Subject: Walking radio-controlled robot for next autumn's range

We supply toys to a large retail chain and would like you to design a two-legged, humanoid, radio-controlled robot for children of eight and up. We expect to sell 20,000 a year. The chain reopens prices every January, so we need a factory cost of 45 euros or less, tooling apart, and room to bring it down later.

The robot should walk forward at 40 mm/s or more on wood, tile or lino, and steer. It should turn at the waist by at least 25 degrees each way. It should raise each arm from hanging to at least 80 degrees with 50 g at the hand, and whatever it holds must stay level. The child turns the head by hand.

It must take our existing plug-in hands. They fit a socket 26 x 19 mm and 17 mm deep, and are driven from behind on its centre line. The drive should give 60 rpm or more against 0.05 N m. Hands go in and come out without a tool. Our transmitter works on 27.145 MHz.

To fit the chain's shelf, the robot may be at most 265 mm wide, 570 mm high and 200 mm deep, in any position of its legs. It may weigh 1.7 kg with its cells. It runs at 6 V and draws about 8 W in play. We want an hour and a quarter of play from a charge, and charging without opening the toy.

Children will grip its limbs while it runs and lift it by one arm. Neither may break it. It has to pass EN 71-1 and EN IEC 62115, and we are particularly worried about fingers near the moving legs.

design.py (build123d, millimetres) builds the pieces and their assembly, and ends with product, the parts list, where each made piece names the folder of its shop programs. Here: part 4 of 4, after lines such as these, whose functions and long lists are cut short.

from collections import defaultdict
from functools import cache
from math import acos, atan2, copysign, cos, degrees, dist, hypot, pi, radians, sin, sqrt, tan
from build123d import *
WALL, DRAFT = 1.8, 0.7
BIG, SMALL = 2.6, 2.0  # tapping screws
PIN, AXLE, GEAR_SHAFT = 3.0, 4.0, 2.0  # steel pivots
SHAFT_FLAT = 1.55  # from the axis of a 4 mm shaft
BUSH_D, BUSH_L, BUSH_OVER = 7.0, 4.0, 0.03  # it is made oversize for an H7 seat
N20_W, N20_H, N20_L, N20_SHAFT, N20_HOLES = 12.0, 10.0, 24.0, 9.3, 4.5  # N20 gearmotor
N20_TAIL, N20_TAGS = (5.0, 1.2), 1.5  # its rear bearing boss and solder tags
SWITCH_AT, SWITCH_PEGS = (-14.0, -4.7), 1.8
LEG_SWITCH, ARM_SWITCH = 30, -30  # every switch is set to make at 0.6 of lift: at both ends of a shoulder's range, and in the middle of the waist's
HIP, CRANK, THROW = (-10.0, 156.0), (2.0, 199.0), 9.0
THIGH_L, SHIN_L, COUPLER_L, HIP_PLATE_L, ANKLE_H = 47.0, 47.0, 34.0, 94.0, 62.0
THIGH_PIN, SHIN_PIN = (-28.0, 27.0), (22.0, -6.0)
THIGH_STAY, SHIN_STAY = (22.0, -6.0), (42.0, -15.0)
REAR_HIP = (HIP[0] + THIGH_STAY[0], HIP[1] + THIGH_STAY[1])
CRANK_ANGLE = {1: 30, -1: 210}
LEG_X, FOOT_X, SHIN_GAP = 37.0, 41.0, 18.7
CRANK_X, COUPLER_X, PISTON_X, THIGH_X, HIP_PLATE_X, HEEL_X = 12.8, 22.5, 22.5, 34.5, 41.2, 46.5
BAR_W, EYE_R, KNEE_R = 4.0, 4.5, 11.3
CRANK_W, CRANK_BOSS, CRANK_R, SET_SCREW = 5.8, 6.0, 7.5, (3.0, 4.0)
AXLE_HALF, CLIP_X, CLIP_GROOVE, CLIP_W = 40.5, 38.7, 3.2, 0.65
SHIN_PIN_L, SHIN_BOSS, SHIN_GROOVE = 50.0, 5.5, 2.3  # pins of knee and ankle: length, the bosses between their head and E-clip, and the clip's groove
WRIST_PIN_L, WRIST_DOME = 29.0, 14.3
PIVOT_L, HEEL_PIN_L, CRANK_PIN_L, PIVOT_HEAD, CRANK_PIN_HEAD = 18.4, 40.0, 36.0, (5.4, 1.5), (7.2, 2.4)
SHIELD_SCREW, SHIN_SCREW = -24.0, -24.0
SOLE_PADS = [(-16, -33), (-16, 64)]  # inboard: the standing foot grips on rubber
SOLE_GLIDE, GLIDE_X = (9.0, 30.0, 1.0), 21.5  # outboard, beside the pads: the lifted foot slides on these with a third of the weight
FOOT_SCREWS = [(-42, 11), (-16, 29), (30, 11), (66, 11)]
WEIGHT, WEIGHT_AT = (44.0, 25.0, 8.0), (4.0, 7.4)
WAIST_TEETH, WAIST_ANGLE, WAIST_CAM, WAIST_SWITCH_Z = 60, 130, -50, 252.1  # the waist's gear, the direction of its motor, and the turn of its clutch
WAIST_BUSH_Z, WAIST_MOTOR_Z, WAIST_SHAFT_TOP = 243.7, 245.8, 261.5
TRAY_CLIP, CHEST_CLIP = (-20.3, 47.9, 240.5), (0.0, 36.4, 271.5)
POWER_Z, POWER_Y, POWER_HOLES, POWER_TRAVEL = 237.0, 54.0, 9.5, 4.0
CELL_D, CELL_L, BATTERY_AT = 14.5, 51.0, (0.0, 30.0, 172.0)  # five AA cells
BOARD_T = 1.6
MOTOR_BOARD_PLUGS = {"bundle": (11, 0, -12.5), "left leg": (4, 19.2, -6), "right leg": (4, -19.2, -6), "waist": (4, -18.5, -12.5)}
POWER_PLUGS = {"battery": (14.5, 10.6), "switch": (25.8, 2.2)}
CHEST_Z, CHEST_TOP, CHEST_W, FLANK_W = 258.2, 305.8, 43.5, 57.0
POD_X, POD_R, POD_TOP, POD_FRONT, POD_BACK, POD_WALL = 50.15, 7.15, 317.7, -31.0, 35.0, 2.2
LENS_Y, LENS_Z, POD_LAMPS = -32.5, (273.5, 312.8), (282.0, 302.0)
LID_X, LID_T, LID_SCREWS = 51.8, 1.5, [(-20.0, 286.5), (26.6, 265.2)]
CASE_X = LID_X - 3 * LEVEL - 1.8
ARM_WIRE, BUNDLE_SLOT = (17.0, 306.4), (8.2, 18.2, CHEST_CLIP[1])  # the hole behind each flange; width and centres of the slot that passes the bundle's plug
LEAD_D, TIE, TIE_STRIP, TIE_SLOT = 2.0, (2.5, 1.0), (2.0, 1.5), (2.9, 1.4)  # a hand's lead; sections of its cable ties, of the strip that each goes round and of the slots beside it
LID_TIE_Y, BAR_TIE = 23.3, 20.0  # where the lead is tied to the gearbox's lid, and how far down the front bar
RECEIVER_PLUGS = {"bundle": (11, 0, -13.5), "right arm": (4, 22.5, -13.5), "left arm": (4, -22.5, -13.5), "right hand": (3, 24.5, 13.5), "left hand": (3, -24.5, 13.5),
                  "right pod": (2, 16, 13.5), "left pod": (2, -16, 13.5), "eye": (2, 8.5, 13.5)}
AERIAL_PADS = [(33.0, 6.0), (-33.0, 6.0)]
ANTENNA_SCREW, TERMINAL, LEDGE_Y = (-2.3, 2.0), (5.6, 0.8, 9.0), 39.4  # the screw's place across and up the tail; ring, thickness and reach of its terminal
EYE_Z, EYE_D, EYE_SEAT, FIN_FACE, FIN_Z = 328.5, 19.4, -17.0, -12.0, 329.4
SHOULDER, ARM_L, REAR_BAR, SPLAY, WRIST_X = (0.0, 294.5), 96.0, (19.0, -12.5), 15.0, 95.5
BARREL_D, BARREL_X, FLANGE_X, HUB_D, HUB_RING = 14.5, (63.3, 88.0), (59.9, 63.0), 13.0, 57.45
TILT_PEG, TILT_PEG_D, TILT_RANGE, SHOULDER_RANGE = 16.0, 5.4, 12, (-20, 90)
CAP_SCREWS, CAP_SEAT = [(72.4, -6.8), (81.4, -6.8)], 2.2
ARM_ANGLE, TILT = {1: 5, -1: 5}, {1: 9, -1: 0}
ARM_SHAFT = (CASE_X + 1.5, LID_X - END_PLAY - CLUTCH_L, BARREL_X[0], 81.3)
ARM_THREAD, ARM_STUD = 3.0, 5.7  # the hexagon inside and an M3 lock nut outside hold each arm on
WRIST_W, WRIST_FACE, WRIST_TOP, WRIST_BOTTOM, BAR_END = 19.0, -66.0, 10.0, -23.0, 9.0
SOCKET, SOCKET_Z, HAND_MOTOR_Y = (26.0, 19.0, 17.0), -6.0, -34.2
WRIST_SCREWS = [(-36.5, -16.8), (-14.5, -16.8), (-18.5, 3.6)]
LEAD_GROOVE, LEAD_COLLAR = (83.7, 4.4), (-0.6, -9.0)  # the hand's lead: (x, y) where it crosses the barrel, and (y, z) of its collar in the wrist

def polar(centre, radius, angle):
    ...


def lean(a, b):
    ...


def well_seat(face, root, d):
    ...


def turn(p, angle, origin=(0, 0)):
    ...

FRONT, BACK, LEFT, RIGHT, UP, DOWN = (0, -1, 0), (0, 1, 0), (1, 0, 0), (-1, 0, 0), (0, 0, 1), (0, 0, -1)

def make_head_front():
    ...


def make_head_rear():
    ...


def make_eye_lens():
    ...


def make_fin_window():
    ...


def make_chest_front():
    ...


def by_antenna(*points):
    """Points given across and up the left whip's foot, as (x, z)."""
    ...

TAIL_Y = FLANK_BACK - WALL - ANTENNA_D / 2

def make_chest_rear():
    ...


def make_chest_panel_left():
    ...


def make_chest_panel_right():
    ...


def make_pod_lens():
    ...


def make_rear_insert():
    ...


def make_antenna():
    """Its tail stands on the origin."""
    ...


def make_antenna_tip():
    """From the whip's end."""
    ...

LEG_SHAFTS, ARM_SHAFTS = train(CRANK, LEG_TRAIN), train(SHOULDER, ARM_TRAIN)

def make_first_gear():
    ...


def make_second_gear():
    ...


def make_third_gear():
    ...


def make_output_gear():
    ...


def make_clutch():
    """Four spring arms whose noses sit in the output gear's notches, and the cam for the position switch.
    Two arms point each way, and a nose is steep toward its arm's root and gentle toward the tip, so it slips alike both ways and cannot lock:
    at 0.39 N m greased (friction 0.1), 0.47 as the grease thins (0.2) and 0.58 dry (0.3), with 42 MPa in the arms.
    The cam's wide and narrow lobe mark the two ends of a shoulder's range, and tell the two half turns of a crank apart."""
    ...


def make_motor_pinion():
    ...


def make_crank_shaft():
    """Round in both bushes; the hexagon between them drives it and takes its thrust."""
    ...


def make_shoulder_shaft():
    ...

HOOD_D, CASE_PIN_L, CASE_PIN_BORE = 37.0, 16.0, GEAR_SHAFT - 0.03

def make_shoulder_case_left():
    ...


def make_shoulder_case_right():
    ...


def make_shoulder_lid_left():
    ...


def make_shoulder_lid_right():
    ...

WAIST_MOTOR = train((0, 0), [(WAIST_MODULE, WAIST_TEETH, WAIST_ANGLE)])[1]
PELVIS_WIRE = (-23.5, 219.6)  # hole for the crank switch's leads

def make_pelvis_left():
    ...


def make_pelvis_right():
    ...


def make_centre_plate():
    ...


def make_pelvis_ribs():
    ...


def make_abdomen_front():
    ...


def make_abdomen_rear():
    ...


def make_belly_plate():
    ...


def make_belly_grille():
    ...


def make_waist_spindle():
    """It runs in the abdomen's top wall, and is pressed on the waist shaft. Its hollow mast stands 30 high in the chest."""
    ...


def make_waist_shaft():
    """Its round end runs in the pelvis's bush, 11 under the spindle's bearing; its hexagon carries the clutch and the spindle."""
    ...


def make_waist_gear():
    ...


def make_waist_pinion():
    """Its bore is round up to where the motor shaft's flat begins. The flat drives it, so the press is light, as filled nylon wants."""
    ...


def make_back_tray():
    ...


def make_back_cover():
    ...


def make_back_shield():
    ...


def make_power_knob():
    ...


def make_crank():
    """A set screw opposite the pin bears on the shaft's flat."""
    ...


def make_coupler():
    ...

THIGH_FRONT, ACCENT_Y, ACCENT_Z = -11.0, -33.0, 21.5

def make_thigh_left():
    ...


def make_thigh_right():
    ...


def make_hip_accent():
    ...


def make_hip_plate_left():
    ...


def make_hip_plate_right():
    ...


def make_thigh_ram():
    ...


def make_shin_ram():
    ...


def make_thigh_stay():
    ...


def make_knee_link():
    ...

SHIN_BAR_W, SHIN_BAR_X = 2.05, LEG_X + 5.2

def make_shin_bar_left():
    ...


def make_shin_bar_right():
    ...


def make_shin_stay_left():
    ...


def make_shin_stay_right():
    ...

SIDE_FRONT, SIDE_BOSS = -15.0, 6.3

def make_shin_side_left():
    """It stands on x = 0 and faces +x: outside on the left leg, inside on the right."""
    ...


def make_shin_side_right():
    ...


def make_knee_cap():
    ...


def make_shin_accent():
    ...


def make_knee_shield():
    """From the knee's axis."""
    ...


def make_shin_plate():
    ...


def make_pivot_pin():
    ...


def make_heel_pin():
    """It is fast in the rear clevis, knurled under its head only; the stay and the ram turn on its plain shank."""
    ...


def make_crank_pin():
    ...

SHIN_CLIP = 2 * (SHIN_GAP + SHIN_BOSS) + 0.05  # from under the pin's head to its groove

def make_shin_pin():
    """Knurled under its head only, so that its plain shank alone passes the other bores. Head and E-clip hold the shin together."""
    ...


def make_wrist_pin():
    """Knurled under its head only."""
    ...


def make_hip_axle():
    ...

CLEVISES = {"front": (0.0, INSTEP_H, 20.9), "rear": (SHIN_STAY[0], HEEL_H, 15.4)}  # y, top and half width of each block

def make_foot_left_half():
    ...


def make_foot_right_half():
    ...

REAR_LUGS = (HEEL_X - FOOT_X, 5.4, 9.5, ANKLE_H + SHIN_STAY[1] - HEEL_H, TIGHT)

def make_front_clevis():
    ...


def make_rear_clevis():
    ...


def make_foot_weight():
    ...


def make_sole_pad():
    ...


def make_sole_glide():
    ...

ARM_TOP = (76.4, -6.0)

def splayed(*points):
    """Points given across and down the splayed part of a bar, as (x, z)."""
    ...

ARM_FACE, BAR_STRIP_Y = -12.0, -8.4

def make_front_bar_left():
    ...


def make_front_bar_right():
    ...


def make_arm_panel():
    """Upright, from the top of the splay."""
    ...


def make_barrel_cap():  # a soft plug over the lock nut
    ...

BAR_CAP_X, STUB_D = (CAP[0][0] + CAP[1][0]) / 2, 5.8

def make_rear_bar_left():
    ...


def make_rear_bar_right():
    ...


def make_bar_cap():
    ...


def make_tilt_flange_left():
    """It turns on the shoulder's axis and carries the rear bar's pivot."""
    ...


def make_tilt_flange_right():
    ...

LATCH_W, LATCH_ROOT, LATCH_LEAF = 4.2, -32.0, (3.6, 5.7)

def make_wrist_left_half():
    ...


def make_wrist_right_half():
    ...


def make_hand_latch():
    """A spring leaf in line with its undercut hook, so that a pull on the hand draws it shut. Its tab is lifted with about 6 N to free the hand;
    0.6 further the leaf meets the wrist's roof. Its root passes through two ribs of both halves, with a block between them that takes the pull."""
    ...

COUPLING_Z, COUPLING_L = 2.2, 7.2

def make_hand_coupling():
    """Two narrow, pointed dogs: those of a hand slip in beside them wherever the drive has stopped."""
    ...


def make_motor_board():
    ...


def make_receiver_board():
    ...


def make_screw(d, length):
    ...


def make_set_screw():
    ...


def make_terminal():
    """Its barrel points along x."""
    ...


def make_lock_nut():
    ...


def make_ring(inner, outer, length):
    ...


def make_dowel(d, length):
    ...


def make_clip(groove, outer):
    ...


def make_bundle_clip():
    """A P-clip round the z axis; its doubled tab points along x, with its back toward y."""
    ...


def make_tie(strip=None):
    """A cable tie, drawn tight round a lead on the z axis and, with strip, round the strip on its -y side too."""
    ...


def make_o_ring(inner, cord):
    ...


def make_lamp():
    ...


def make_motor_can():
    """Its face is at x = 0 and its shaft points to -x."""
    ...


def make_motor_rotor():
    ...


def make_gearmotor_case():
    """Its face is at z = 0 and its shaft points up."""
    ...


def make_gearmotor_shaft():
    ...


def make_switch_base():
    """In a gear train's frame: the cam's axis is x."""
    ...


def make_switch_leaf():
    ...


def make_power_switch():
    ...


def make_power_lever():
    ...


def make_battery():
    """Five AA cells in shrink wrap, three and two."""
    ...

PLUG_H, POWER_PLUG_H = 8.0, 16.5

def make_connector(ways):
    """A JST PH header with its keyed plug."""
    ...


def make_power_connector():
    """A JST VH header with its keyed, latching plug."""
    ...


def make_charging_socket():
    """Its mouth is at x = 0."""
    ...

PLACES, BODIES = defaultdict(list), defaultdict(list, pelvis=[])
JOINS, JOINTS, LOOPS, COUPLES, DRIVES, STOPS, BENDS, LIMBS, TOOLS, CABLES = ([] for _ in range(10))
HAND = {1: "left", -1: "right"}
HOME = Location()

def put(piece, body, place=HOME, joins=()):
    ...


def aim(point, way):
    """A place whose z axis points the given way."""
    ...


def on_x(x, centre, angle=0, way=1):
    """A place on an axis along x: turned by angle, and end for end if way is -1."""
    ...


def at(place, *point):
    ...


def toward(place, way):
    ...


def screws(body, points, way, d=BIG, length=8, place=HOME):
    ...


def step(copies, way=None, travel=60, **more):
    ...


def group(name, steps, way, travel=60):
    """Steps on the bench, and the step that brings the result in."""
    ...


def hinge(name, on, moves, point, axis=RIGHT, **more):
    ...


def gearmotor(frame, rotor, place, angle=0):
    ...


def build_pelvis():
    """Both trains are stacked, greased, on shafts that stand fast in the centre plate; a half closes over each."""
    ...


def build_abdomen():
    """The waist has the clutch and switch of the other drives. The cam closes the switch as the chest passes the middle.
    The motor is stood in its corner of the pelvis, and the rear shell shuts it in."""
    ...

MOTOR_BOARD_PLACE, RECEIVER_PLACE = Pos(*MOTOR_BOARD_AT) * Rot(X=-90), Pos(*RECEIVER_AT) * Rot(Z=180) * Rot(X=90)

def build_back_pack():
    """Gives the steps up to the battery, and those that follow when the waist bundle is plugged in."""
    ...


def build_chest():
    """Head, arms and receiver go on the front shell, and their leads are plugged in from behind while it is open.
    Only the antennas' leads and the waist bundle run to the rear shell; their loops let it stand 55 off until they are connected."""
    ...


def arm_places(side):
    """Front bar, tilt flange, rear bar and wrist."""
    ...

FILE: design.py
def build_arm(side, shaft, lid):
    hand, out = HAND[side], (side, 0, 0)
    arm, lever, rear, wrist, drive = (f"{hand} {part}" for part in ("arm", "tilt flange", "rear bar", "forearm", "hand drive"))
    at_arm, at_flange, at_rear, at_wrist = arm_places(side)
    ring = put("Flange O-ring", "chest", aim((side * HUB_RING, *SHOULDER), out))
    flange = put(f"Tilt flange {hand}", lever, at_flange)
    bar = put(f"Front bar {hand}", arm, at_arm, [(shaft, "press")])
    panel = put("Arm panel", arm, at_arm * Pos(side * ARM_TOP[0], ARM_FACE + 1, ARM_TOP[1]) * Rot(Y=-side * SPLAY), [(bar, "glue")])
    lock = [put(piece, arm, aim((side * (ARM_SHAFT[3] + x), *SHOULDER), out)) for piece, x in (("Nut washer", 0), ("Nut washer", 0.5), ("Lock nut", 1))]  # two washers span the thread's run-out
    cap = put("Barrel cap", arm, on_x(side * BARREL_X[1], SHOULDER, 0, side), [(bar, "press")])
    rear_bar, bar_cap = put(f"Rear bar {hand}", rear, at_rear), put("Bar cap", rear, at_rear * Pos(side * BAR_CAP_X, 0, 0))
    washers = [put("Washer", rear, at_rear * aim((side * x, CAP_SEAT, z), BACK)) for x, z in CAP_SCREWS]
    cap_screws = screws(rear, [(side * x, CAP_SEAT + 0.5, z) for x, z in CAP_SCREWS], BACK, BIG, 8, at_rear)
    halves = put("Wrist right half", wrist, at_wrist), put("Wrist left half", wrist, at_wrist)
    at_motor = at_wrist * aim((0, HAND_MOTOR_Y, SOCKET_Z), FRONT)
    motor = gearmotor(wrist, drive, at_motor)
    coupling = put("Hand coupling", drive, at_motor * Pos(0, 0, COUPLING_Z), [(motor[1], "press")])
    latch = put("Hand latch", wrist, at_wrist, [(halves[0], "press")])
    LIMBS.append({"name": f"{hand} latch", "of": latch, "box": [[-7, WRIST_FACE, 1], [7, LATCH_ROOT - 0.5, 13]], "at": at(at_wrist, 0, LATCH_ROOT - 0.5, sum(LATCH_LEAF) / 2), "axis": list(RIGHT), "range": [0, 6.5]})
    pins = [put("Wrist pin", wrist, at_wrist * aim((side * WRIST_DOME, *p), out), [(half, "press") for half in halves]) for p in ((0, 0), REAR_BAR)]
    collar, (x, z) = put("Lead collar", wrist, at_wrist * Pos(0, *LEAD_COLLAR) * Rot(X=-90)), splayed((0, BAR_TIE))[0]
    bar_tie = put("Cable tie", arm, at_arm * Pos(side * x, BAR_STRIP_Y + LEAD_D / 2, z) * Rot(Y=-side * SPLAY), [(bar, "tie")])
    lid_tie = put("Cable tie", "chest", Pos(side * (LID_X - LEAD_D / 2), LID_TIE_Y, ARM_WIRE[1]) * Rot(Z=side * 90) * Rot(Y=90), [(lid, "tie")])
    tilt = [-TILT[side], TILT_RANGE - TILT[side]]
    hinge(f"{hand} forearm tilt", "chest", lever, (side * FLANGE_X[0], *SHOULDER), range=tilt, holds_by=[ring, flange])
    STOPS.extend({"joint": f"{hand} forearm tilt", "at": end, "between": [flange, shell]} for end, shell in zip(tilt, ("Chest rear-1", "Chest front-1")))
    hinge(rear, lever, rear, at(at_rear, side * BAR_CAP_X, 0, 0))
    hinge(f"{hand} elbow", arm, wrist, at(at_wrist, 0, 0, 0))
    hinge(drive, wrist, drive, at(at_motor, 0, 0, 0), toward(at_motor, UP))
    LOOPS.append({"between": [rear, wrist], "at": at(at_wrist, 0, *REAR_BAR), "axis": list(LEFT)})
    DRIVES.append({"joint": drive, "by": motor, "rated": 0.05, "peak": 0.15, "speed": 400})
    TOOLS.append({"on": halves[0], "at": at(at_wrist, 0, WRIST_FACE, SOCKET_Z), "payload_kg": 0.05})
    bench = [step(halves[0]), *group(f"{drive} motor", [step(motor), step(coupling, toward(at_motor, UP), 15)], LEFT, 25), step([latch, collar], LEFT, 20), step(halves[1], LEFT, 30)]
    bench += [step(screws(wrist, [(well_seat(0, 1, SMALL), *p) for p in WRIST_SCREWS], LEFT, SMALL, 6, at_wrist), LEFT, 30)]
    back = toward(at_rear, BACK)
    steps = [step(ring, in_place="opened"), step(flange, out, 40), *group(arm, [step(bar), step(bar_tie, in_place="tied"), step(panel, toward(at_arm, FRONT), 10)], out, 40)]
    steps += [step(copy, out, 15) for copy in (*lock, cap)]
    steps += [step(rear_bar, out, 50), step(bar_cap, back, 20), step(washers, back, 15), step(cap_screws, back, 20)]
    return steps + group(wrist, bench, toward(at_wrist, FRONT), 50) + [step(pins, out, 40), step(lid_tie, in_place="tied")]


def crossing(a, to_a, b, to_b, hand):
    """The point at given distances from a and b."""
    span = dist(a, b)
    return polar(a, to_a, degrees(atan2(b[1] - a[1], b[0] - a[0]) + hand * acos((span * span + to_a * to_a - to_b * to_b) / (2 * span * to_a))))


def heading(a, b, drawn=(0, -1)):
    """How far a link that is drawn along drawn is turned to run from a to b."""
    return degrees(atan2(b[1] - a[1], b[0] - a[0]) - atan2(drawn[1], drawn[0]))


def build_foot(side, body, ankle):
    place = Pos(side * FOOT_X, ankle[0], ankle[1] - ANKLE_H)
    halves = put("Foot right half", body, place), put("Foot left half", body, place)
    blocks = [put(f"{end.capitalize()} clevis", body, place * Pos(0, y, top) * Rot(Z=90 - 90 * side)) for end, (y, top, _) in CLEVISES.items()]
    pads = [put("Sole pad", body, place * Pos(side * x, y, 0), [(halves[side < 0], "glue")]) for x, y in SOLE_PADS]
    pads += [put("Sole glide", body, place * Pos(side * GLIDE_X, y, lean(0, GLIDE_X)) * Rot(Y=-side * DRAFT), [(halves[side > 0], "glue")]) for _, y in SOLE_PADS]
    held = screws(body, [(well_seat(0, 1, BIG), *p) for p in FOOT_SCREWS], LEFT, BIG, 8, place)
    return [step(halves[0]), step(put("Foot weight", body, place * Pos(0, *WEIGHT_AT)), LEFT, 40), step(blocks, LEFT, 40), step(halves[1], LEFT, 40), step(held, LEFT, 40), step(pads, DOWN, 10)], blocks[1]


def build_leg(side):
    """It is pinned together on the bench from the foot up, and slides on to the hip axles and the crank shaft as one."""
    hand, out, inward = HAND[side], (side, 0, 0), (-side, 0, 0)
    crank, coupler, plate, thigh, stay, knee_link, shin, shin_stay, foot = (f"{hand} {part}" for part in ("crank", "coupler", "hip plate", "thigh", "thigh stay", "knee link", "shin", "shin stay", "foot"))
    pin = polar(CRANK, THROW, CRANK_ANGLE[side])
    top = crossing(HIP, hypot(*THIGH_PIN), pin, COUPLER_L, 1)
    swing = heading(HIP, top, THIGH_PIN)
    knee = turn((0, -THIGH_L), swing, HIP)
    lever = crossing(knee, hypot(*SHIN_PIN), pin, HIP_PLATE_L, -1)
    bend = heading(knee, lever, SHIN_PIN)
    ankle = turn((0, -SHIN_L), bend, knee)
    mid_knee, rear_knee, heel = turn(THIGH_STAY, 0, knee), turn(SHIN_STAY, 0, knee), turn(SHIN_STAY, 0, ankle)
    at_thigh, at_shin = on_x(0, HIP, swing), on_x(side * LEG_X, knee, bend)
    pivot = lambda body, centre, x, into: put("Pivot pin", body, aim((side * x, *centre), out), [(copy, "press") for copy in into])

    steps, heel_block = build_foot(side, foot, ankle)
    bar = put(f"Shin bar {hand}", shin, on_x(0, knee, bend))
    bench = [step(bar), step(put("Shin plate", shin, at_shin), toward(at_shin, FRONT), 25), step(screws(shin, [(0, SHIN_BAR_W - 0.05, SHIN_SCREW)], BACK, BIG, 10, at_shin), toward(at_shin, BACK), 20)]
    steps += group(shin, bench, UP, 30)
    walls, caps = {}, {}
    for way in (-side, side):
        at_wall = at_shin * Pos(way * SHIN_GAP, 0, 0)
        walls[way] = put(f"Shin side {HAND[way]}", shin, at_wall)
        caps[way] = put("Knee cap", shin, at_wall * on_x(way * 3.5, (0, 0), 0, way), [(walls[way], "glue")])
        bench = [step(walls[way]), step(put("Shin accent", shin, at_wall * Pos(way * 3.4, SIDE_FRONT + 0.04, -42), [(walls[way], "glue")]), toward(at_shin, FRONT), 10)]
        steps += group(f"{shin} side {HAND[way]}", bench, (way, 0, 0), 30)

    def through(centre):
        place = aim((side * (LEG_X + SHIN_GAP + SHIN_BOSS), *centre), out)
        shin_pin = put("Shin pin", shin, place, [(copy, "press") for copy in (*walls.values(), bar)])
        return [step(shin_pin, out, 60), step(put("Shin clip", shin, place * Pos(0, 0, 0.025 - SHIN_CLIP - CLIP_W) * Rot(Z=90 * side + side * bend)), toward(at_shin, DOWN), 8)]

    steps += through(ankle)

    bone = put(f"Thigh {hand}", thigh, at_thigh)
    accent = put("Hip accent", thigh, at_thigh * Pos(side * THIGH_X, ACCENT_Y, ACCENT_Z), [(bone, "glue")])
    bench = [step(bone), step(accent, toward(at_thigh, FRONT), 10), step(put("Knee link", knee_link, on_x(side * (PISTON_X + 5.85), knee)), inward, 15)]
    bench += [step(put("Knee shield", thigh, at_thigh * Pos(side * LEG_X, 0, -THIGH_L)), toward(at_thigh, FRONT), 35)]
    bench += [step(screws(thigh, [(side * THIGH_X, THIGH_FRONT + 2, SHIELD_SCREW)], BACK, BIG, 8, at_thigh), toward(at_thigh, BACK), 30)]
    ram = lambda piece, body, hub, angle: put(piece, body, on_x(side * PISTON_X, hub, angle) * Rot(Z=90 - 90 * side))
    stays = ram("Thigh ram", stay, REAR_HIP, swing), put("Thigh stay", stay, on_x(side * THIGH_X, REAR_HIP, swing))
    bench += [step(copy, toward(at_thigh, BACK), 30) for copy in stays] + [step(pivot(stay, mid_knee, THIGH_X + BAR_W, stays), out, 30)]
    steps += group(thigh, bench, toward(at_thigh, UP), 40) + through(knee) + [step(cap, (way, 0, 0), 15) for way, cap in caps.items()]

    stays = ram("Shin ram", shin_stay, heel, bend + 180), put(f"Shin stay {hand}", shin_stay, on_x(0, rear_knee, bend))
    heel_pin = put("Heel pin", foot, aim((side * (HEEL_X + REAR_LUGS[2] - 0.05), *heel), out), [(heel_block, "press")])
    steps += [step(stays[1], BACK, 30), step(stays[0], BACK, 30), step(heel_pin, out, 55), step(pivot(shin_stay, rear_knee, THIGH_X + BAR_W, stays), out, 40)]
    steps += [step(put("Coupler", coupler, on_x(side * COUPLER_X, pin, heading(pin, top))), inward, 20), step(pivot(thigh, top, THIGH_X + BAR_W, [bone]), out, 30)]
    at_plate, at_crank = on_x(0, pin, heading(pin, lever)), on_x(side * CRANK_X, CRANK, CRANK_ANGLE[side], side)
    steps += [step(put(f"Hip plate {hand}", plate, at_plate), toward(at_plate, BACK), 40), step(pivot(shin, lever, LEG_X + SHIN_GAP + SIDE_BOSS, [walls[side]]), out, 30)]
    hub = put("Crank", crank, at_crank)
    steps += [step(hub, inward, 20), step(put("Crank pin", crank, aim((side * (CRANK_X + CRANK_PIN_L + 0.2), *pin), out), [(hub, "press")]), out, 45)]
    steps = group(f"{hand} leg", steps, out, 40) + [step([put("E-clip", "pelvis", aim((side * (CLIP_X + 0.025), *p), out)) for p in (HIP, REAR_HIP)], FRONT, 8)]
    steps += [step(put("Set screw", crank, at_crank * aim((CRANK_W / 2, -SHAFT_FLAT - SET_SCREW[1], 0), FRONT)), toward(at_crank, FRONT), 15)]  # with thread lock

    for name, on, moves, x, centre in ((coupler, crank, coupler, COUPLER_X, pin), (plate, crank, plate, HIP_PLATE_X, pin), (f"{hand} hip", "pelvis", thigh, THIGH_X, HIP),
                                       (stay, "pelvis", stay, THIGH_X, REAR_HIP), (f"{hand} knee", thigh, shin, THIGH_X, knee), (knee_link, shin, knee_link, PISTON_X + 5.85, knee),
                                       (shin_stay, knee_link, shin_stay, PISTON_X + 5.85, rear_knee), (f"{hand} ankle", shin, foot, LEG_X, ankle)):
        hinge(name, on, moves, (side * x, *centre))
    for a, b, x, centre in ((coupler, thigh, COUPLER_X, top), (plate, shin, HEEL_X, lever), (stay, knee_link, PISTON_X + 5.85, mid_knee), (shin_stay, foot, HEEL_X, heel)):
        LOOPS.append({"between": [a, b], "at": [side * x, *centre], "axis": list(LEFT)})
    return steps


# Every "glue" is solvent cement on masked seats, or cyanoacrylate on nylon and lamps; the sole pads and glides are self-adhesive
ORDER = build_pelvis() + build_leg(1) + build_leg(-1) + build_abdomen()
pack_steps, cover_steps = build_back_pack()
ORDER += pack_steps + build_chest() + cover_steps


# ---------------------------------------------------------------- wiring
ROUND = (0, 0, 0)  # in place of a step from wire to wire: they lie in a round bunch


def bunch(count, d):
    """Where the wires lie across a round bunch: nine at most round a core."""
    rim = min(count, 9)
    return sorted([polar((0, 0), d / 2 / sin(pi / rim), 360 * k / rim + 90) for k in range(rim)] + [polar((0, 0), d / 2, 180 * k) for k in range(count - rim)])


def headings(line, leave, arrive):
    runs = [(b - a).normalized() for a, b in zip(line, line[1:])]
    return [v.normalized() for v in (Vector(leave), *(a + b for a, b in zip(runs, runs[1:])), Vector(arrive))]


def wires(d, colours, leave, arrive, *way, tags=()):
    """Wires that run together. Each point of the way is (body, point, step from wire to wire); leave and arrive are the directions at the ends.
    tags: (point, direction) of each wire's own end, where they part after the way's last point."""
    lines, bodies, count = [[] for _ in colours], [body for body, *_ in way], len(colours)
    for (_, point, pitch), head in zip(way, headings([Vector(point) for _, point, _ in way], leave, arrive)):
        if any(pitch):
            across, offsets = Vector(pitch), [Vector(pitch) * (k - (count - 1) / 2) for k in range(count)]
        elif count > 2:
            across = (across - head * across.dot(head)).normalized()
            offsets = [across * u + head.cross(across) * v for u, v in bunch(count, d)]
        else:
            offsets = [Vector()]
        for line, offset in zip(lines, offsets):
            line.append(Vector(point) + offset)
    for k, (colour, line) in enumerate(zip(colours, lines)):
        points = list(zip(bodies, line, headings(line, leave, arrive))) + [(bodies[-1], Vector(point), Vector(head).normalized()) for point, head in tags[k:k + 1]]
        CABLES.append({"d": d, "finish": f"{colour} plastic", "through": [[body, [round(v, 2) for v in point], [round(v, 3) for v in head]] for body, point, head in points]})


def along(body, side, pitch, *points, place=HOME):
    """Points of a way, given for the left side."""
    return [(body, at(place, side * x, y, z), toward(place, (side * pitch[0], *pitch[1:]))) for x, y, z in points]


def socket(body, place, plug, pins=0.0, side=1):
    """The top of a plug; pins moves outward along its row."""
    return [(body, at(Pos(side * pins * 2, 0, 0) * place, *plug[1:], BOARD_T + PLUG_H), (side * 2, 0, 0))]

def wire_side(side):
    hand, thin, single = HAND[side], 0.8, (1, 0, 0)
    below = lambda name, pins=0.0: socket("pelvis", MOTOR_BOARD_PLACE, MOTOR_BOARD_PLUGS[name], pins, side)
    above = lambda name, pins=0.0: socket("chest", RECEIVER_PLACE, RECEIVER_PLUGS[name], pins, side)
    hips, chest = (lambda *way, body=body: along(body, side, *way) for body in ("pelvis", "chest"))
    y, z = LEG_SHAFTS[-1]
    wires(1.0, ("red", "blue"), BACK, FRONT, *hips((0, 0, 4), (32.2, y + 11.5, z)), *hips((0, 0, 1.2), (31.8, 14, 238.4), (31.8, 28, 239.4), (31.4, 42, 238)),
          *hips((1.2, 0, 0), (28, 54, 229), (19.4, 52, 221.6)), *below(f"{hand} leg", -1))
    wires(thin, ("white", "black"), (0, -0.87, -0.5), FRONT, *hips((0.9, 0, 0), (6.8, *turn((SWITCH_AT[0] - 3.5, SWITCH_AT[1]), LEG_SWITCH, CRANK)), (6.8, -18, 187), (6.4, -24, 198), (5.6, -25.1, 208), (5.4, -25.1, 214.6)),
          *hips((0.3, 0.8, 0), (6.8, -24.2, 218.6)), *hips((0, 0.9, 0), (10.6, *PELVIS_WIRE), (16, -22.4, 221.2)), *hips((0.9, 0, 0), (21, -19, 226.6), (23, -14.4, 227.8), (25.6, -3, 227.8), (28.6, 6, 230.4), (30.6, 16, 234.4)),
          *hips((0.9, 0, 0), (31.4, 28, 236), (31.2, 41, 234.6), (28.6, 49, 227.4), (23.2, 48.4, 221.8)), *below(f"{hand} leg", 1))

    # The shoulder's leads pass under the receiver, the lamps' round its ends
    y, z = ARM_SHAFTS[-1]
    round_the_edge = lambda x: ((x, 15, 264.4), (x, 22, 263.4), (x, 26.4, 264.6), (x, 28, 268), (x, 26, 271.2))
    wires(1.0, ("red", "blue"), BACK, FRONT, *chest((0, 0, 4), (CASE_X - 22, y + 11.5, z)), *chest((1.2, 0, 1.2), (18.6, 6, 267.6)), *chest((1.4, 0, 0), *round_the_edge(20.5)), *above(f"{hand} arm", -1))
    wires(thin, ("white", "black"), (-side * 0.3, -0.5, -0.8), FRONT, *chest((0, 0.9, 0), (45.6, -17.7, 296.8), (43, -19, 293.9), (39, -19, 293.5), (34, -19, 293.6), (29.4, -17.4, 293.4)),
          *chest((0.9, 0, 0), (28.4, -10, 291), (29.8, -1, 282), (27.6, 3.6, 272), (25.6, 8.4, 266.4)), *chest((1.4, 0, 0), *round_the_edge(24.5)), *above(f"{hand} arm", 1))
    low, high, y = *POD_LAMPS, LENS_Y + WALL + 3.4
    round_the_end = lambda z: ((35.6, 4, z), (37.3, 10.6, z), (37.3, 16, z), (34, 22.6, z), (25, 27.4, z))
    wires(thin, ("yellow",), UP, UP, *chest(single, (POD_X + 1.25, y, low + 0.25), (POD_X + 1.25, y, high - 0.25)))
    wires(thin, ("yellow",), (-side, 0, 0), FRONT, *chest(single, (POD_X - 1.5, y, high), (41, y, 301.8), (34, -23, 300.6), (33, -10, 297.6), *round_the_end(294.8), (17, 27.6, 297.4)), *above(f"{hand} pod", -0.5))
    wires(thin, ("black",), (-side, 0, 0), FRONT, *chest(single, (POD_X - 1.5, y, low), (42, y, 283.4), (37.6, -27.4, 287), (37.2, -26.4, 293), (35, -20, 296.6), (34, -10, 296), *round_the_end(295.8), (18.8, 26.4, 298)),
          *above(f"{hand} pod", 0.5))
    x, z = polar(*by_antenna(ANTENNA_SCREW), TERMINAL[2], 200)
    service_loop = (23, 33.4, 265), (19, 38, 270), (17.8, 41.6, 279), (18.4, 41.8, 288), (24, 41, 293), (31, 37.4, 291), (33.6, 33, 283), (34, 26.6, 278.4), (34, 21.6, 283), (33.4, 19.4, 289.4)
    wires(thin, ("white",), (-side * 0.94, 0, -0.34), FRONT, *chest(single, (x, TAIL_Y - 1.7, z), *service_loop, at(RECEIVER_PLACE, *AERIAL_PADS[1], BOARD_T)))

    # The hand's lead is tied to the lid and in the front bar, and its collar is shut in the wrist; it has a free loop at the shoulder and at the elbow
    at_arm, _, _, at_wrist = arm_places(side)
    arm = lambda *way: along(f"{hand} arm", side, *way, place=at_arm)
    wrist = lambda *way: along(f"{hand} forearm", side, *way, place=at_wrist)
    x, (y, z), tied, tail = LID_X - LEAD_D / 2, ARM_WIRE, BAR_STRIP_Y + LEAD_D / 2, HAND_MOTOR_Y + N20_L
    down_the_bar = [(u, depth, v) for (u, v), depth in zip(splayed((3.4, 8.6), (0.3, BAR_TIE - 5.4), (0, BAR_TIE - 1.6), (0, BAR_TIE + 1.6), (0, BAR_TIE + 8), (0, 42), (0, 64)), (-0.4, tied + 0.6, tied, tied, tied + 0.6, -2.6, 0))]
    tags = [((side * u, tail + reach, SOCKET_Z + v), (side * u / N20_HOLES, -1, rise)) for u, reach, v, rise in ((-N20_HOLES, N20_TAGS, 0, 0.8), (N20_HOLES, N20_TAGS, 0, 0.8), (0, 0, -4.4, -0.3))]
    wires(0.9, ("orange", "red", "green"), BACK, toward(at_wrist, FRONT), *above(f"{hand} hand"), *chest((1.2, -0.6, 0), (26.4, 28, 299.4)),
          *chest(ROUND, (33, 32, 300), (41.4, 32.2, 301), (47.6, 31.6, 303.2), (x - 0.2, 28.4, z - 0.6), (x, LID_TIE_Y + 1.6, z), (x, LID_TIE_Y - 2, z), (LID_X + 0.1, y + 1.2, z), (LID_X + 3.4, y, z), (FLANK_W + 1.4, y, z), (66, y - 3.6, z + 0.6)),
          *arm(ROUND, (76.4, 2.6, 14), (82.8, 2.8, 11), *((*LEAD_GROOVE, v) for v in (6, -5.6)), *down_the_bar, (WRIST_X, 4.4, -85)),
          *wrist(ROUND, (0, 9.4, 0), (0, 8.8, -7), *((0, LEAD_COLLAR[0] + u, LEAD_COLLAR[1]) for u in (4.6, 1, -3.2))), tags=[(at(at_wrist, *p), toward(at_wrist, way)) for p, way in tags])


def wire_middle():
    below = lambda name, pins=0.0: socket("pelvis", MOTOR_BOARD_PLACE, MOTOR_BOARD_PLUGS[name], pins)
    above = lambda name, side=1: socket("chest", RECEIVER_PLACE, RECEIVER_PLUGS[name], 0, side)
    power = lambda name: [("pelvis", at(MOTOR_BOARD_PLACE, *POWER_PLUGS[name], BOARD_T + POWER_PLUG_H), (3.96, 0, 0))]
    hips, chest = (lambda *way, body=body: along(body, 1, *way) for body in ("pelvis", "chest"))
    through = lambda clip, *rises: ((*clip[:2], clip[2] + rise) for rise in rises)

    # Between its two clips the waist bundle has a loop that rolls in the back pack's trough: 16 longer than its widest span
    wires(0.9, ("grey",) * 11, BACK, FRONT, *below("bundle"), *hips((1.3, 0.5, 0), (-1.4, 50, 227.2)), *hips(ROUND, (-9, 55.4, 226.6), (-17, 53.4, 229.4), (-20.1, 48.6, 233.6), *through(TRAY_CLIP, -3.8, -1.4, 2, 5.6)),
          *hips(ROUND, (-18.6, 48.6, 249.3), (-13.6, 50.6, 250.2), (-4, 53.4, 249.2), (7, 52.4, 248.8), (12.6, 45, 248.8), (9.4, 38, 249.4), (3, 36.4, 252)),
          *chest(ROUND, *through(CHEST_CLIP, -13.5, -4, 2, 5), (4.6, 36.6, 282), (11.4, 36.6, 287), (8.6, 35.4, 293.6), (-3, 33.6, 294.6), (-9.6, 32, 292), (-11, 30.6, 286), (-6.4, 29.4, 281)),
          *chest((-1.4, 0, -0.4), (-1, 28, 275.6)), *above("bundle", -1))
    (x, y), (along_leaf, across), tail = WAIST_MOTOR, SWITCH_AT, WAIST_MOTOR_Z - N20_L
    to_the_pack = lambda x, z: ((x, 29, z), (x, 39, z - 1))
    wires(0.8, ("red", "blue"), (-0.3, 0.7, -0.6), FRONT, *hips((9, 0, 0), (x, y + 0.75, tail - 1)), *hips((5, 0, -1), (x - 4.6, y + 3, tail - 3)),
          *hips((1.2, 0.6, 0), (-28, 24.2, 221.6)), *hips((0, 0.9, 0), (-27.6, 22.4, 229)), *hips((0.9, 0, 0), (-28, 24.6, 233.4), *to_the_pack(-28.4, 234), (-26, 45.6, 231), (-22.4, 47.4, 228.6)), *below("waist", -1))
    wires(0.8, ("white", "black"), BACK, FRONT, *hips((0.9, 0, 0), (across, 3.5 - along_leaf, WAIST_SWITCH_Z), (across - 1, 21.6, 253)), *hips((0, 0.9, 0), (-10, 24.6, 253.6), (-25, 24.6, 253.8), (-28.6, 23.8, 251), (-28.2, 22.6, 244)),
          *hips((0.9, 0, 0), (-28.4, 24.6, 240.8), *to_the_pack(-28.4, 240), (-24, 44, 234), (-18, 47.6, 230)), *below("waist", 1))
    wires(1.6, ("red", "black"), UP, FRONT, *hips((2, 0, 0), (17, BATTERY_AT[1] + CELL_D * (0.5 + sin(radians(60))), BATTERY_AT[2] + CELL_D), (17, 51, 193)), *hips((3, 0, 0), (15.4, 57, 199.6)), *power("battery"))
    wires(1.6, ("red", "red"), FRONT, FRONT, *hips((-4, 0, 0), (2, POWER_Y - 10, POWER_Z)), *hips((-1.8, 1, 0), (4, 39, 234.4)), *hips((0, 1.7, 0), (10.6, 38.6, 232.4)), *hips((1.7, 0, 0.6), (19, 44, 232)),
          *hips((2, 0, 0), (22, 55.6, 228)), *hips((3, 0, 0), (25.4, 57.4, 217.4)), *power("switch"))
    wires(0.8, ("yellow", "black"), BACK, FRONT, *along("head", 1, (2.5, 0, 0), (0, EYE_SEAT + 6.6, EYE_Z)), *along("head", 1, (1, 0, 0), (0, -2.4, 324.6), (0, 0, 314)), *chest((1, 0, 0), (0, 0, 300.6)),
          *chest((0, 0, -1), (-7, 1, 294), (-28, 3, 293.2), (-36, 7, 293.2), (-37.3, 11.6, 293.2), (-37.3, 16, 293.2), (-34, 22.8, 293.2), (-25, 26.6, 293), (-16, 27, 294.6)), *chest((1.4, 0, -0.6), (-10, 26.4, 298)), *above("eye"))


wire_side(1)
wire_side(-1)
wire_middle()


def copies(name, piece):
    return [place * piece for place in PLACES[name]]


if __name__ == "__main__":
    assembly = Compound(children=[
        *copies("Head front", make_head_front()),  # Head front
        *copies("Head rear", make_head_rear()),  # Head rear
        *copies("Eye lens", make_eye_lens()),  # Eye lens
        *copies("Fin window", make_fin_window()),  # Fin window
        *copies("Chest front", make_chest_front()),  # Chest front
        *copies("Chest rear", make_chest_rear()),  # Chest rear
        *copies("Chest panel left", make_chest_panel_left()),  # Chest panel left
        *copies("Chest panel right", make_chest_panel_right()),  # Chest panel right
        *copies("Pod lens", make_pod_lens()),  # Pod lens
        *copies("Rear insert", make_rear_insert()),  # Rear insert
        *copies("Antenna", make_antenna()),  # Antenna
        *copies("Antenna tip", make_antenna_tip()),  # Antenna tip
        *copies("First gear", make_first_gear()),  # First gear
        *copies("Second gear", make_second_gear()),  # Second gear
        *copies("Third gear", make_third_gear()),  # Third gear
        *copies("Output gear", make_output_gear()),  # Output gear
        *copies("Clutch", make_clutch()),  # Clutch
        *copies("Motor pinion", make_motor_pinion()),  # Motor pinion
        *copies("Crank shaft", make_crank_shaft()),  # Crank shaft
        *copies("Shoulder shaft", make_shoulder_shaft()),  # Shoulder shaft
        *copies("Shoulder case left", make_shoulder_case_left()),  # Shoulder case left
        *copies("Shoulder case right", make_shoulder_case_right()),  # Shoulder case right
        *copies("Shoulder lid left", make_shoulder_lid_left()),  # Shoulder lid left
        *copies("Shoulder lid right", make_shoulder_lid_right()),  # Shoulder lid right
        *copies("Pelvis left", make_pelvis_left()),  # Pelvis left
        *copies("Pelvis right", make_pelvis_right()),  # Pelvis right
        *copies("Centre plate", make_centre_plate()),  # Centre plate
        *copies("Pelvis ribs", make_pelvis_ribs()),  # Pelvis ribs
        *copies("Abdomen front", make_abdomen_front()),  # Abdomen front
        *copies("Abdomen rear", make_abdomen_rear()),  # Abdomen rear
        *copies("Belly plate", make_belly_plate()),  # Belly plate
        *copies("Belly grille", make_belly_grille()),  # Belly grille
        *copies("Waist spindle", make_waist_spindle()),  # Waist spindle
        *copies("Waist shaft", make_waist_shaft()),  # Waist shaft
        *copies("Waist gear", make_waist_gear()),  # Waist gear
        *copies("Waist pinion", make_waist_pinion()),  # Waist pinion
        *copies("Back tray", make_back_tray()),  # Back tray
        *copies("Back cover", make_back_cover()),  # Back cover
        *copies("Back shield", make_back_shield()),  # Back shield
        *copies("Power knob", make_power_knob()),  # Power knob
        *copies("Crank", make_crank()),  # Crank
        *copies("Coupler", make_coupler()),  # Coupler
        *copies("Thigh left", make_thigh_left()),  # Thigh left
        *copies("Thigh right", make_thigh_right()),  # Thigh right
        *copies("Hip accent", make_hip_accent()),  # Hip accent
        *copies("Hip plate left", make_hip_plate_left()),  # Hip plate left
        *copies("Hip plate right", make_hip_plate_right()),  # Hip plate right
        *copies("Thigh ram", make_thigh_ram()),  # Thigh ram
        *copies("Shin ram", make_shin_ram()),  # Shin ram
        *copies("Thigh stay", make_thigh_stay()),  # Thigh stay
        *copies("Knee link", make_knee_link()),  # Knee link
        *copies("Shin bar left", make_shin_bar_left()),  # Shin bar left
        *copies("Shin bar right", make_shin_bar_right()),  # Shin bar right
        *copies("Shin stay left", make_shin_stay_left()),  # Shin stay left
        *copies("Shin stay right", make_shin_stay_right()),  # Shin stay right
        *copies("Shin side left", make_shin_side_left()),  # Shin side left
        *copies("Shin side right", make_shin_side_right()),  # Shin side right
        *copies("Knee cap", make_knee_cap()),  # Knee cap
        *copies("Shin accent", make_shin_accent()),  # Shin accent
        *copies("Knee shield", make_knee_shield()),  # Knee shield
        *copies("Shin plate", make_shin_plate()),  # Shin plate
        *copies("Shin pin", make_shin_pin()),  # Shin pin
        *copies("Heel pin", make_heel_pin()),  # Heel pin
        *copies("Wrist pin", make_wrist_pin()),  # Wrist pin
        *copies("Pivot pin", make_pivot_pin()),  # Pivot pin
        *copies("Crank pin", make_crank_pin()),  # Crank pin
        *copies("Hip axle", make_hip_axle()),  # Hip axle
        *copies("Foot left half", make_foot_left_half()),  # Foot left half
        *copies("Foot right half", make_foot_right_half()),  # Foot right half
        *copies("Front clevis", make_front_clevis()),  # Front clevis
        *copies("Rear clevis", make_rear_clevis()),  # Rear clevis
        *copies("Foot weight", make_foot_weight()),  # Foot weight
        *copies("Sole pad", make_sole_pad()),  # Sole pad
        *copies("Sole glide", make_sole_glide()),  # Sole glide
        *copies("Front bar left", make_front_bar_left()),  # Front bar left
        *copies("Front bar right", make_front_bar_right()),  # Front bar right
        *copies("Arm panel", make_arm_panel()),  # Arm panel
        *copies("Barrel cap", make_barrel_cap()),  # Barrel cap
        *copies("Rear bar left", make_rear_bar_left()),  # Rear bar left
        *copies("Rear bar right", make_rear_bar_right()),  # Rear bar right
        *copies("Bar cap", make_bar_cap()),  # Bar cap
        *copies("Tilt flange left", make_tilt_flange_left()),  # Tilt flange left
        *copies("Tilt flange right", make_tilt_flange_right()),  # Tilt flange right
        *copies("Wrist left half", make_wrist_left_half()),  # Wrist left half
        *copies("Wrist right half", make_wrist_right_half()),  # Wrist right half
        *copies("Hand latch", make_hand_latch()),  # Hand latch
        *copies("Hand coupling", make_hand_coupling()),  # Hand coupling
        *copies("Motor board", make_motor_board()),  # Motor board
        *copies("Receiver board", make_receiver_board()),  # Receiver board
        *copies("Screw 2.6x8", make_screw(BIG, 8)),  # Screw 2.6x8
        *copies("Screw 2.6x10", make_screw(BIG, 10)),  # Screw 2.6x10
        *copies("Screw 2.6x16", make_screw(BIG, 16)),  # Screw 2.6x16
        *copies("Screw 2x6", make_screw(SMALL, 6)),  # Screw 2x6
        *copies("Set screw", make_set_screw()),  # Set screw
        *copies("Ring terminal", make_terminal()),  # Ring terminal
        *copies("Washer", make_ring(2.7, 6, 0.5)),  # Washer
        *copies("Nut washer", make_ring(3.2, 7, 0.5)),  # Nut washer
        *copies("Lock nut", make_lock_nut()),  # Lock nut
        *copies("E-clip", make_clip(CLIP_GROOVE, 7)),  # E-clip
        *copies("Shin clip", make_clip(SHIN_GROOVE, 6)),  # Shin clip
        *copies("Bundle clip", make_bundle_clip()),  # Bundle clip
        *copies("Cable tie", make_tie(TIE_STRIP)),  # Cable tie
        *copies("Lead collar", make_tie()),  # Lead collar
        *copies("Gear shaft 2x20", make_dowel(GEAR_SHAFT, 20)),  # Gear shaft 2x20
        *copies("Gear shaft 2x16", make_dowel(GEAR_SHAFT, CASE_PIN_L)),  # Gear shaft 2x16
        *copies("Bush", make_ring(AXLE + 0.06, BUSH_D + BUSH_OVER, BUSH_L)),  # Bush
        *copies("Neck O-ring", make_o_ring(12.5, 2)),  # Neck O-ring
        *copies("Flange O-ring", make_o_ring(12.5, 2)),  # Flange O-ring
        *copies("Lamp", make_lamp()),  # Lamp
        *copies("Motor can", make_motor_can()),  # Motor can
        *copies("Motor rotor", make_motor_rotor()),  # Motor rotor
        *copies("Gearmotor case", make_gearmotor_case()),  # Gearmotor case
        *copies("Gearmotor shaft", make_gearmotor_shaft()),  # Gearmotor shaft
        *copies("Cam switch base", make_switch_base()),  # Cam switch base
        *copies("Cam switch leaf", make_switch_leaf()),  # Cam switch leaf
        *copies("Power switch", make_power_switch()),  # Power switch
        *copies("Power switch lever", make_power_lever()),  # Power switch lever
        *copies("Battery", make_battery()),  # Battery
        *copies("Connector 2-way", make_connector(2)),  # Connector 2-way
        *copies("Connector 3-way", make_connector(3)),  # Connector 3-way
        *copies("Connector 4-way", make_connector(4)),  # Connector 4-way
        *copies("Connector 11-way", make_connector(11)),  # Connector 11-way
        *copies("Power connector", make_power_connector()),  # Power connector
        *copies("Charging socket", make_charging_socket()),  # Charging socket
    ])

    SILVER, GREY, DARK, BLACK, NATURAL, CASE_PLASTIC = "#a4a4a6 paint", "#8e8e90 plastic", "#4e4f55 plastic", "#1c1c1e plastic", "#f0ece0 plastic", "#e2d8b8 plastic"
    YELLOW, YELLOW_LENS, AMBER, RED, STEEL, ZINC = "#b0a018 plastic", "#77740f plastic", "#4a2e10 plastic", "#b03a30 plastic", "steel", "zinc steel"  # the lenses are tinted and let the lamps through
    MOTOR, GEARMOTOR = "DC motor 130 size 6 V 1.7 W, 9200 rpm, stall 7 mN m, short shaft, with 100 nF suppressor", "DC gear motor N20 6 V 0.4 W, 150:1, 100 rpm, stall 0.15 N m"
    CAM_SWITCH, CABLE_TIE = "leaf switch 12 V 50 mA, makes at 0.6 mm", "nylon cable tie 2.5 x 100, 80 N"
    LEVEL_WRISTS = {"left forearm tilt": 0, "right forearm tilt": 0}
    product = {
        "name": "Radio-controlled biped toy robot",
        "yearly": 20000,
        "pieces": {
            "Head front": {"folder": "head_front", "material": "ABS", "finish": SILVER},
            "Head rear": {"folder": "head_rear", "material": "ABS", "finish": SILVER},
            "Eye lens": {"folder": "eye_lens", "material": "PC", "finish": AMBER},
            "Fin window": {"folder": "fin_window", "material": "PC", "finish": YELLOW_LENS},
            "Chest front": {"folder": "chest_front", "material": "ABS", "finish": SILVER},
            "Chest rear": {"folder": "chest_rear", "material": "ABS", "finish": SILVER},
            "Chest panel left": {"folder": "chest_panel_left", "material": "ABS", "finish": SILVER},
            "Chest panel right": {"folder": "chest_panel_right", "material": "ABS", "finish": SILVER},
            "Pod lens": {"folder": "pod_lens", "material": "PC", "finish": YELLOW_LENS},
            "Rear insert": {"folder": "rear_insert", "material": "ABS", "finish": BLACK},
            "Antenna": {"folder": "antenna", "material": "spring steel", "finish": ZINC},
            "Antenna tip": {"folder": "antenna_tip", "material": "PVC", "finish": RED},
            "First gear": {"folder": "first_gear", "material": "acetal (POM)", "finish": NATURAL},
            "Second gear": {"folder": "second_gear", "material": "acetal (POM)", "finish": NATURAL},
            "Third gear": {"folder": "third_gear", "material": "acetal (POM)", "finish": NATURAL},
            "Output gear": {"folder": "output_gear", "material": "acetal (POM)", "finish": NATURAL},
            "Clutch": {"folder": "clutch", "material": "acetal (POM)", "finish": NATURAL},
            "Motor pinion": {"folder": "motor_pinion", "material": "acetal (POM)", "finish": NATURAL},
            "Crank shaft": {"folder": "crank_shaft", "material": "bolt steel 23MnB4", "finish": STEEL},
            "Shoulder shaft": {"folder": "shoulder_shaft", "material": "bolt steel 23MnB4", "finish": STEEL,
                               "threads": [{"male": True, "d": ARM_THREAD, "pitch": 0.5, "from": [ARM_SHAFT[3] - ARM_SHAFT[0] + 0.5, 0, 0], "to": [ARM_SHAFT[3] - ARM_SHAFT[0] + ARM_STUD, 0, 0]}]},
            "Shoulder case left": {"folder": "shoulder_case_left", "material": "ABS", "finish": CASE_PLASTIC},
            "Shoulder case right": {"folder": "shoulder_case_right", "material": "ABS", "finish": CASE_PLASTIC},
            "Shoulder lid left": {"folder": "shoulder_lid_left", "material": "ABS", "finish": CASE_PLASTIC},
            "Shoulder lid right": {"folder": "shoulder_lid_right", "material": "ABS", "finish": CASE_PLASTIC},
            "Pelvis left": {"folder": "pelvis_left", "material": "ABS", "finish": SILVER},
            "Pelvis right": {"folder": "pelvis_right", "material": "ABS", "finish": SILVER},
            "Centre plate": {"folder": "centre_plate", "material": "galvanised steel DX51D", "finish": ZINC},
            "Pelvis ribs": {"folder": "pelvis_ribs", "material": "ABS", "finish": SILVER},
            "Abdomen front": {"folder": "abdomen_front", "material": "ABS", "finish": SILVER},
            "Abdomen rear": {"folder": "abdomen_rear", "material": "ABS", "finish": SILVER},
            "Belly plate": {"folder": "belly_plate", "material": "ABS", "finish": SILVER},
            "Belly grille": {"folder": "belly_grille", "material": "ABS", "finish": BLACK},
            "Waist spindle": {"folder": "waist_spindle", "material": "PA6-GF30", "finish": BLACK},
            "Waist shaft": {"folder": "waist_shaft", "material": "cold-heading steel C10C", "finish": ZINC},
            "Waist gear": {"folder": "waist_gear", "material": "acetal (POM)", "finish": NATURAL},
            "Waist pinion": {"folder": "waist_pinion", "material": "PA6-GF30", "finish": BLACK},
            "Back tray": {"folder": "back_tray", "material": "ABS", "finish": SILVER},
            "Back cover": {"folder": "back_cover", "material": "ABS", "finish": SILVER},
            "Back shield": {"folder": "back_shield", "material": "ABS", "finish": DARK},
            "Power knob": {"folder": "power_knob", "material": "ABS", "finish": GREY},
            "Crank": {"folder": "crank", "material": "zinc", "finish": "#1c1c1e paint",
                      "threads": [{"male": False, "d": SET_SCREW[0], "pitch": 0.5, "from": [CRANK_W / 2, -CRANK_R, 0], "to": [CRANK_W / 2, -SHAFT_FLAT, 0]}]},
            "Coupler": {"folder": "coupler", "material": "acetal (POM)", "finish": BLACK},
            "Thigh left": {"folder": "thigh_left", "material": "ABS", "finish": GREY},
            "Thigh right": {"folder": "thigh_right", "material": "ABS", "finish": GREY},
            "Hip accent": {"folder": "hip_accent", "material": "ABS", "finish": YELLOW},
            "Hip plate left": {"folder": "hip_plate_left", "material": "ABS", "finish": SILVER},
            "Hip plate right": {"folder": "hip_plate_right", "material": "ABS", "finish": SILVER},
            "Thigh ram": {"folder": "thigh_ram", "material": "ABS", "finish": GREY},
            "Shin ram": {"folder": "shin_ram", "material": "ABS", "finish": GREY},
            "Thigh stay": {"folder": "thigh_stay", "material": "ABS", "finish": DARK},
            "Knee link": {"folder": "knee_link", "material": "acetal (POM)", "finish": BLACK},
            "Shin bar left": {"folder": "shin_bar_left", "material": "ABS", "finish": GREY},
            "Shin bar right": {"folder": "shin_bar_right", "material": "ABS", "finish": GREY},
            "Shin stay left": {"folder": "shin_stay_left", "material": "ABS", "finish": DARK},
            "Shin stay right": {"folder": "shin_stay_right", "material": "ABS", "finish": DARK},
            "Shin side left": {"folder": "shin_side_left", "material": "ABS", "finish": SILVER},
            "Shin side right": {"folder": "shin_side_right", "material": "ABS", "finish": SILVER},
            "Knee cap": {"folder": "knee_cap", "material": "ABS", "finish": SILVER},
            "Shin accent": {"folder": "shin_accent", "material": "ABS", "finish": YELLOW},
            "Knee shield": {"folder": "knee_shield", "material": "ABS", "finish": SILVER},
            "Shin plate": {"folder": "shin_plate", "material": "ABS", "finish": SILVER},
            "Shin pin": {"folder": "shin_pin", "material": "cold-heading steel C10C", "finish": ZINC},
            "Heel pin": {"folder": "heel_pin", "material": "cold-heading steel C10C", "finish": ZINC},
            "Wrist pin": {"folder": "wrist_pin", "material": "cold-heading steel C10C", "finish": ZINC},
            "Pivot pin": {"folder": "pivot_pin", "material": "cold-heading steel C10C", "finish": ZINC},
            "Crank pin": {"folder": "crank_pin", "material": "bolt steel 23MnB4", "finish": ZINC},
            "Hip axle": {"folder": "hip_axle", "material": "cold-heading steel C10C", "finish": ZINC},
            "Foot left half": {"folder": "foot_left_half", "material": "ABS", "finish": SILVER},
            "Foot right half": {"folder": "foot_right_half", "material": "ABS", "finish": SILVER},
            "Front clevis": {"folder": "front_clevis", "material": "ABS", "finish": GREY},
            "Rear clevis": {"folder": "rear_clevis", "material": "ABS", "finish": GREY},
            "Foot weight": {"folder": "foot_weight", "material": "mild steel S235", "finish": ZINC},
            "Sole pad": {"folder": "sole_pad", "material": "rubber", "finish": "black rubber"},
            "Sole glide": {"folder": "sole_glide", "material": "PET", "finish": BLACK},
            "Front bar left": {"folder": "front_bar_left", "material": "ABS", "finish": SILVER},
            "Front bar right": {"folder": "front_bar_right", "material": "ABS", "finish": SILVER},
            "Arm panel": {"folder": "arm_panel", "material": "ABS", "finish": SILVER},
            "Barrel cap": {"folder": "barrel_cap", "material": "TPE", "finish": GREY},
            "Rear bar left": {"folder": "rear_bar_left", "material": "ABS", "finish": DARK},
            "Rear bar right": {"folder": "rear_bar_right", "material": "ABS", "finish": DARK},
            "Bar cap": {"folder": "bar_cap", "material": "ABS", "finish": DARK},
            "Tilt flange left": {"folder": "tilt_flange_left", "material": "ABS", "finish": SILVER},
            "Tilt flange right": {"folder": "tilt_flange_right", "material": "ABS", "finish": SILVER},
            "Wrist left half": {"folder": "wrist_left_half", "material": "ABS", "finish": SILVER},
            "Wrist right half": {"folder": "wrist_right_half", "material": "ABS", "finish": SILVER},
            "Hand latch": {"folder": "hand_latch", "material": "acetal (POM)", "finish": GREY},
            "Hand coupling": {"folder": "hand_coupling", "material": "acetal (POM)", "finish": BLACK},
            "Motor board": {"folder": "motor_board", "material": "FR4", "finish": "green"},
            "Receiver board": {"folder": "receiver_board", "material": "FR4", "finish": "green"},
            "Screw 2.6x8": {"bought": "TAPPING 2.6x8"},
            "Screw 2.6x10": {"bought": "TAPPING 2.6x10"},
            "Screw 2.6x16": {"bought": "TAPPING 2.6x16"},
            "Screw 2x6": {"bought": "TAPPING 2x6"},
            "Set screw": {"bought": "ISO4026 M3x4"},
            "Ring terminal": {"bought": "crimp ring terminal M2, tinned copper", "material": "copper", "finish": "zinc steel", "grams": 0.3},
            "Washer": {"bought": "ISO7089 M2.5"},
            "Nut washer": {"bought": "ISO7089 M3"},
            "Lock nut": {"bought": "ISO10511 M3"},
            "E-clip": {"bought": "DIN6799 3.2"},
            "Shin clip": {"bought": "DIN6799 2.3"},
            "Bundle clip": {"bought": "nylon P-clip for a 3.5 mm cable, 6 wide", "material": "PA6", "finish": NATURAL, "grams": 0.2},
            "Cable tie": {"bought": CABLE_TIE, "material": "PA6", "finish": NATURAL, "grams": 0.1},
            "Lead collar": {"bought": CABLE_TIE, "material": "PA6", "finish": NATURAL, "grams": 0.1},
            "Gear shaft 2x20": {"bought": "ISO2338 2x20"},
            "Gear shaft 2x16": {"bought": "ISO2338 2x16"},
            "Bush": {"bought": "oiled sintered bronze bush 4x7x4", "material": "sintered bronze", "finish": "bronze", "grams": 0.7},
            "Neck O-ring": {"bought": "ORING 12.5x2"},
            "Flange O-ring": {"bought": "ORING 12.5x2"},
            "Lamp": {"bought": "LED 3"},
            "Motor can": {"bought": MOTOR, "material": "steel", "finish": "zinc steel", "grams": 18},
            "Motor rotor": {"bought": MOTOR, "material": "steel", "finish": "steel", "grams": 0.6},
            "Gearmotor case": {"bought": GEARMOTOR, "material": "steel", "finish": "zinc steel", "grams": 9,
                               "threads": [{"male": False, "d": 1.6, "pitch": 0.35, "from": [x, 0, 0], "to": [x, 0, -3.2]} for x in (N20_HOLES, -N20_HOLES)]},
            "Gearmotor shaft": {"bought": GEARMOTOR, "material": "steel", "finish": "steel", "grams": 1},
            "Cam switch base": {"bought": CAM_SWITCH, "material": "PA6", "finish": BLACK, "grams": 0.2},
            "Cam switch leaf": {"bought": CAM_SWITCH, "material": "phosphor bronze", "finish": "bronze", "grams": 0.05, "flexible": True},
            "Power switch": {"bought": "slide switch 12 V 6 A", "material": "steel", "finish": "zinc steel", "grams": 2},
            "Power switch lever": {"bought": "slide switch 12 V 6 A", "material": "PA6", "finish": BLACK, "grams": 0.2},
            "Battery": {"bought": "NiMH battery pack 6 V 2000 mAh, five AA cells, with a 3.5 A resettable fuse in its wrap", "material": "steel", "finish": "blue plastic", "grams": 140},
            "Connector 2-way": {"bought": "JST PH 2-way header and plug, 2 A a pin", "material": "PA6", "finish": NATURAL, "grams": 0.3},
            "Connector 3-way": {"bought": "JST PH 3-way header and plug, 2 A a pin", "material": "PA6", "finish": NATURAL, "grams": 0.4},
            "Connector 4-way": {"bought": "JST PH 4-way header and plug, 2 A a pin", "material": "PA6", "finish": NATURAL, "grams": 0.5},
            "Connector 11-way": {"bought": "JST PH 11-way header and plug, 2 A a pin", "material": "PA6", "finish": NATURAL, "grams": 1.2},
            "Power connector": {"bought": "JST VH 2-way header and keyed plug, 10 A a pin", "material": "PA6", "finish": NATURAL, "grams": 1.5},
            "Charging socket": {"bought": "DC barrel socket 5.5 x 2.1, 24 V 5 A, PJ-102AH", "material": "PA6", "finish": BLACK, "grams": 1.5},
        },
        "bodies": dict(BODIES),
        "joins": JOINS,
        "joints": JOINTS,
        "stops": STOPS,
        "loops": LOOPS,
        "couples": COUPLES,
        "bends": BENDS,
        "limbs": LIMBS,
        "drives": DRIVES,
        "tools": TOOLS,
        "balances": True,

        # Rails: VM, 6 V from the NiMH pack, which has a fuse of its own, and its keyed 10 A plug through a 2.6 A resettable fuse and the 6 A power switch, which is the stop and cuts every drive;
        #   1.3 A in use, 4.1 A with every motor at its limit. +3V3, 20 mA from the MCP1703A on the receiver board, for the controller and the 27 MHz detector.
        # Charging: a 9 V adaptor in the socket on the back pack's right side gives the pack 0.14 to 0.26 A through a diode, 12 ohm and the fuse, with the switch off.
        # Motor board: DRV8848 U1 drives the left leg motor, U2 the right leg motor and the waist motor. A leg motor takes 0.25 A walking and 0.65 A as its
        #   clutch slips; its sense resistor limits it to 0.9 A. A bridge bears 1 A and 2 A peak, a PH plug's pin 2 A.
        #   Each gear motor (0.4 A stalled) has a 0.125 A resettable fuse of its own, which trips by 0.29 A. The 4-way plugs of legs and waist each carry a motor and a cam switch.
        # The eleven grey wires across the waist carry VM (1.9 A at most), ground, six bridge inputs and the three cam switches.
        # Receiver board: DRV8848 U2 drives the right shoulder and hand, U3 the left. Each shoulder's 4-way plug carries its motor (0.3 A as its clutch slips,
        #   limited to 0.5 A) and its limit switch; each hand's 3-way plug its motor and the ground of the motor's case. Q1 switches the five lamps, 14 to 18 mA each.
        #   One antenna is the aerial, the other its counterpoise; the detector quenches itself at about 100 kHz, and is trimmed to 27.145 MHz from behind, with both connected.
        "cables": CABLES,
        "order": ORDER,
        "show": [
            {"move": {"left crank": 720, "right crank": 720, "left shoulder": 20, "right shoulder": -20, **LEVEL_WRISTS}, "seconds": 3, "steady": True},
            {"move": {"waist": 25, "left shoulder": 70, "right shoulder": 70, **LEVEL_WRISTS}, "seconds": 1.2},
            {"move": {"waist": -25, "left hand drive": 450, "right hand drive": -450, "neck": -25, **LEVEL_WRISTS}, "light": True, "seconds": 1.2},
            {"move": {"waist": 0, "left shoulder": 0, "right shoulder": 0, "neck": 0, **LEVEL_WRISTS}, "seconds": 1.2},
        ],
        "spec": {"size": [238, None, None], "grams": 1500, "volts": 6, "watts": 8},
    }
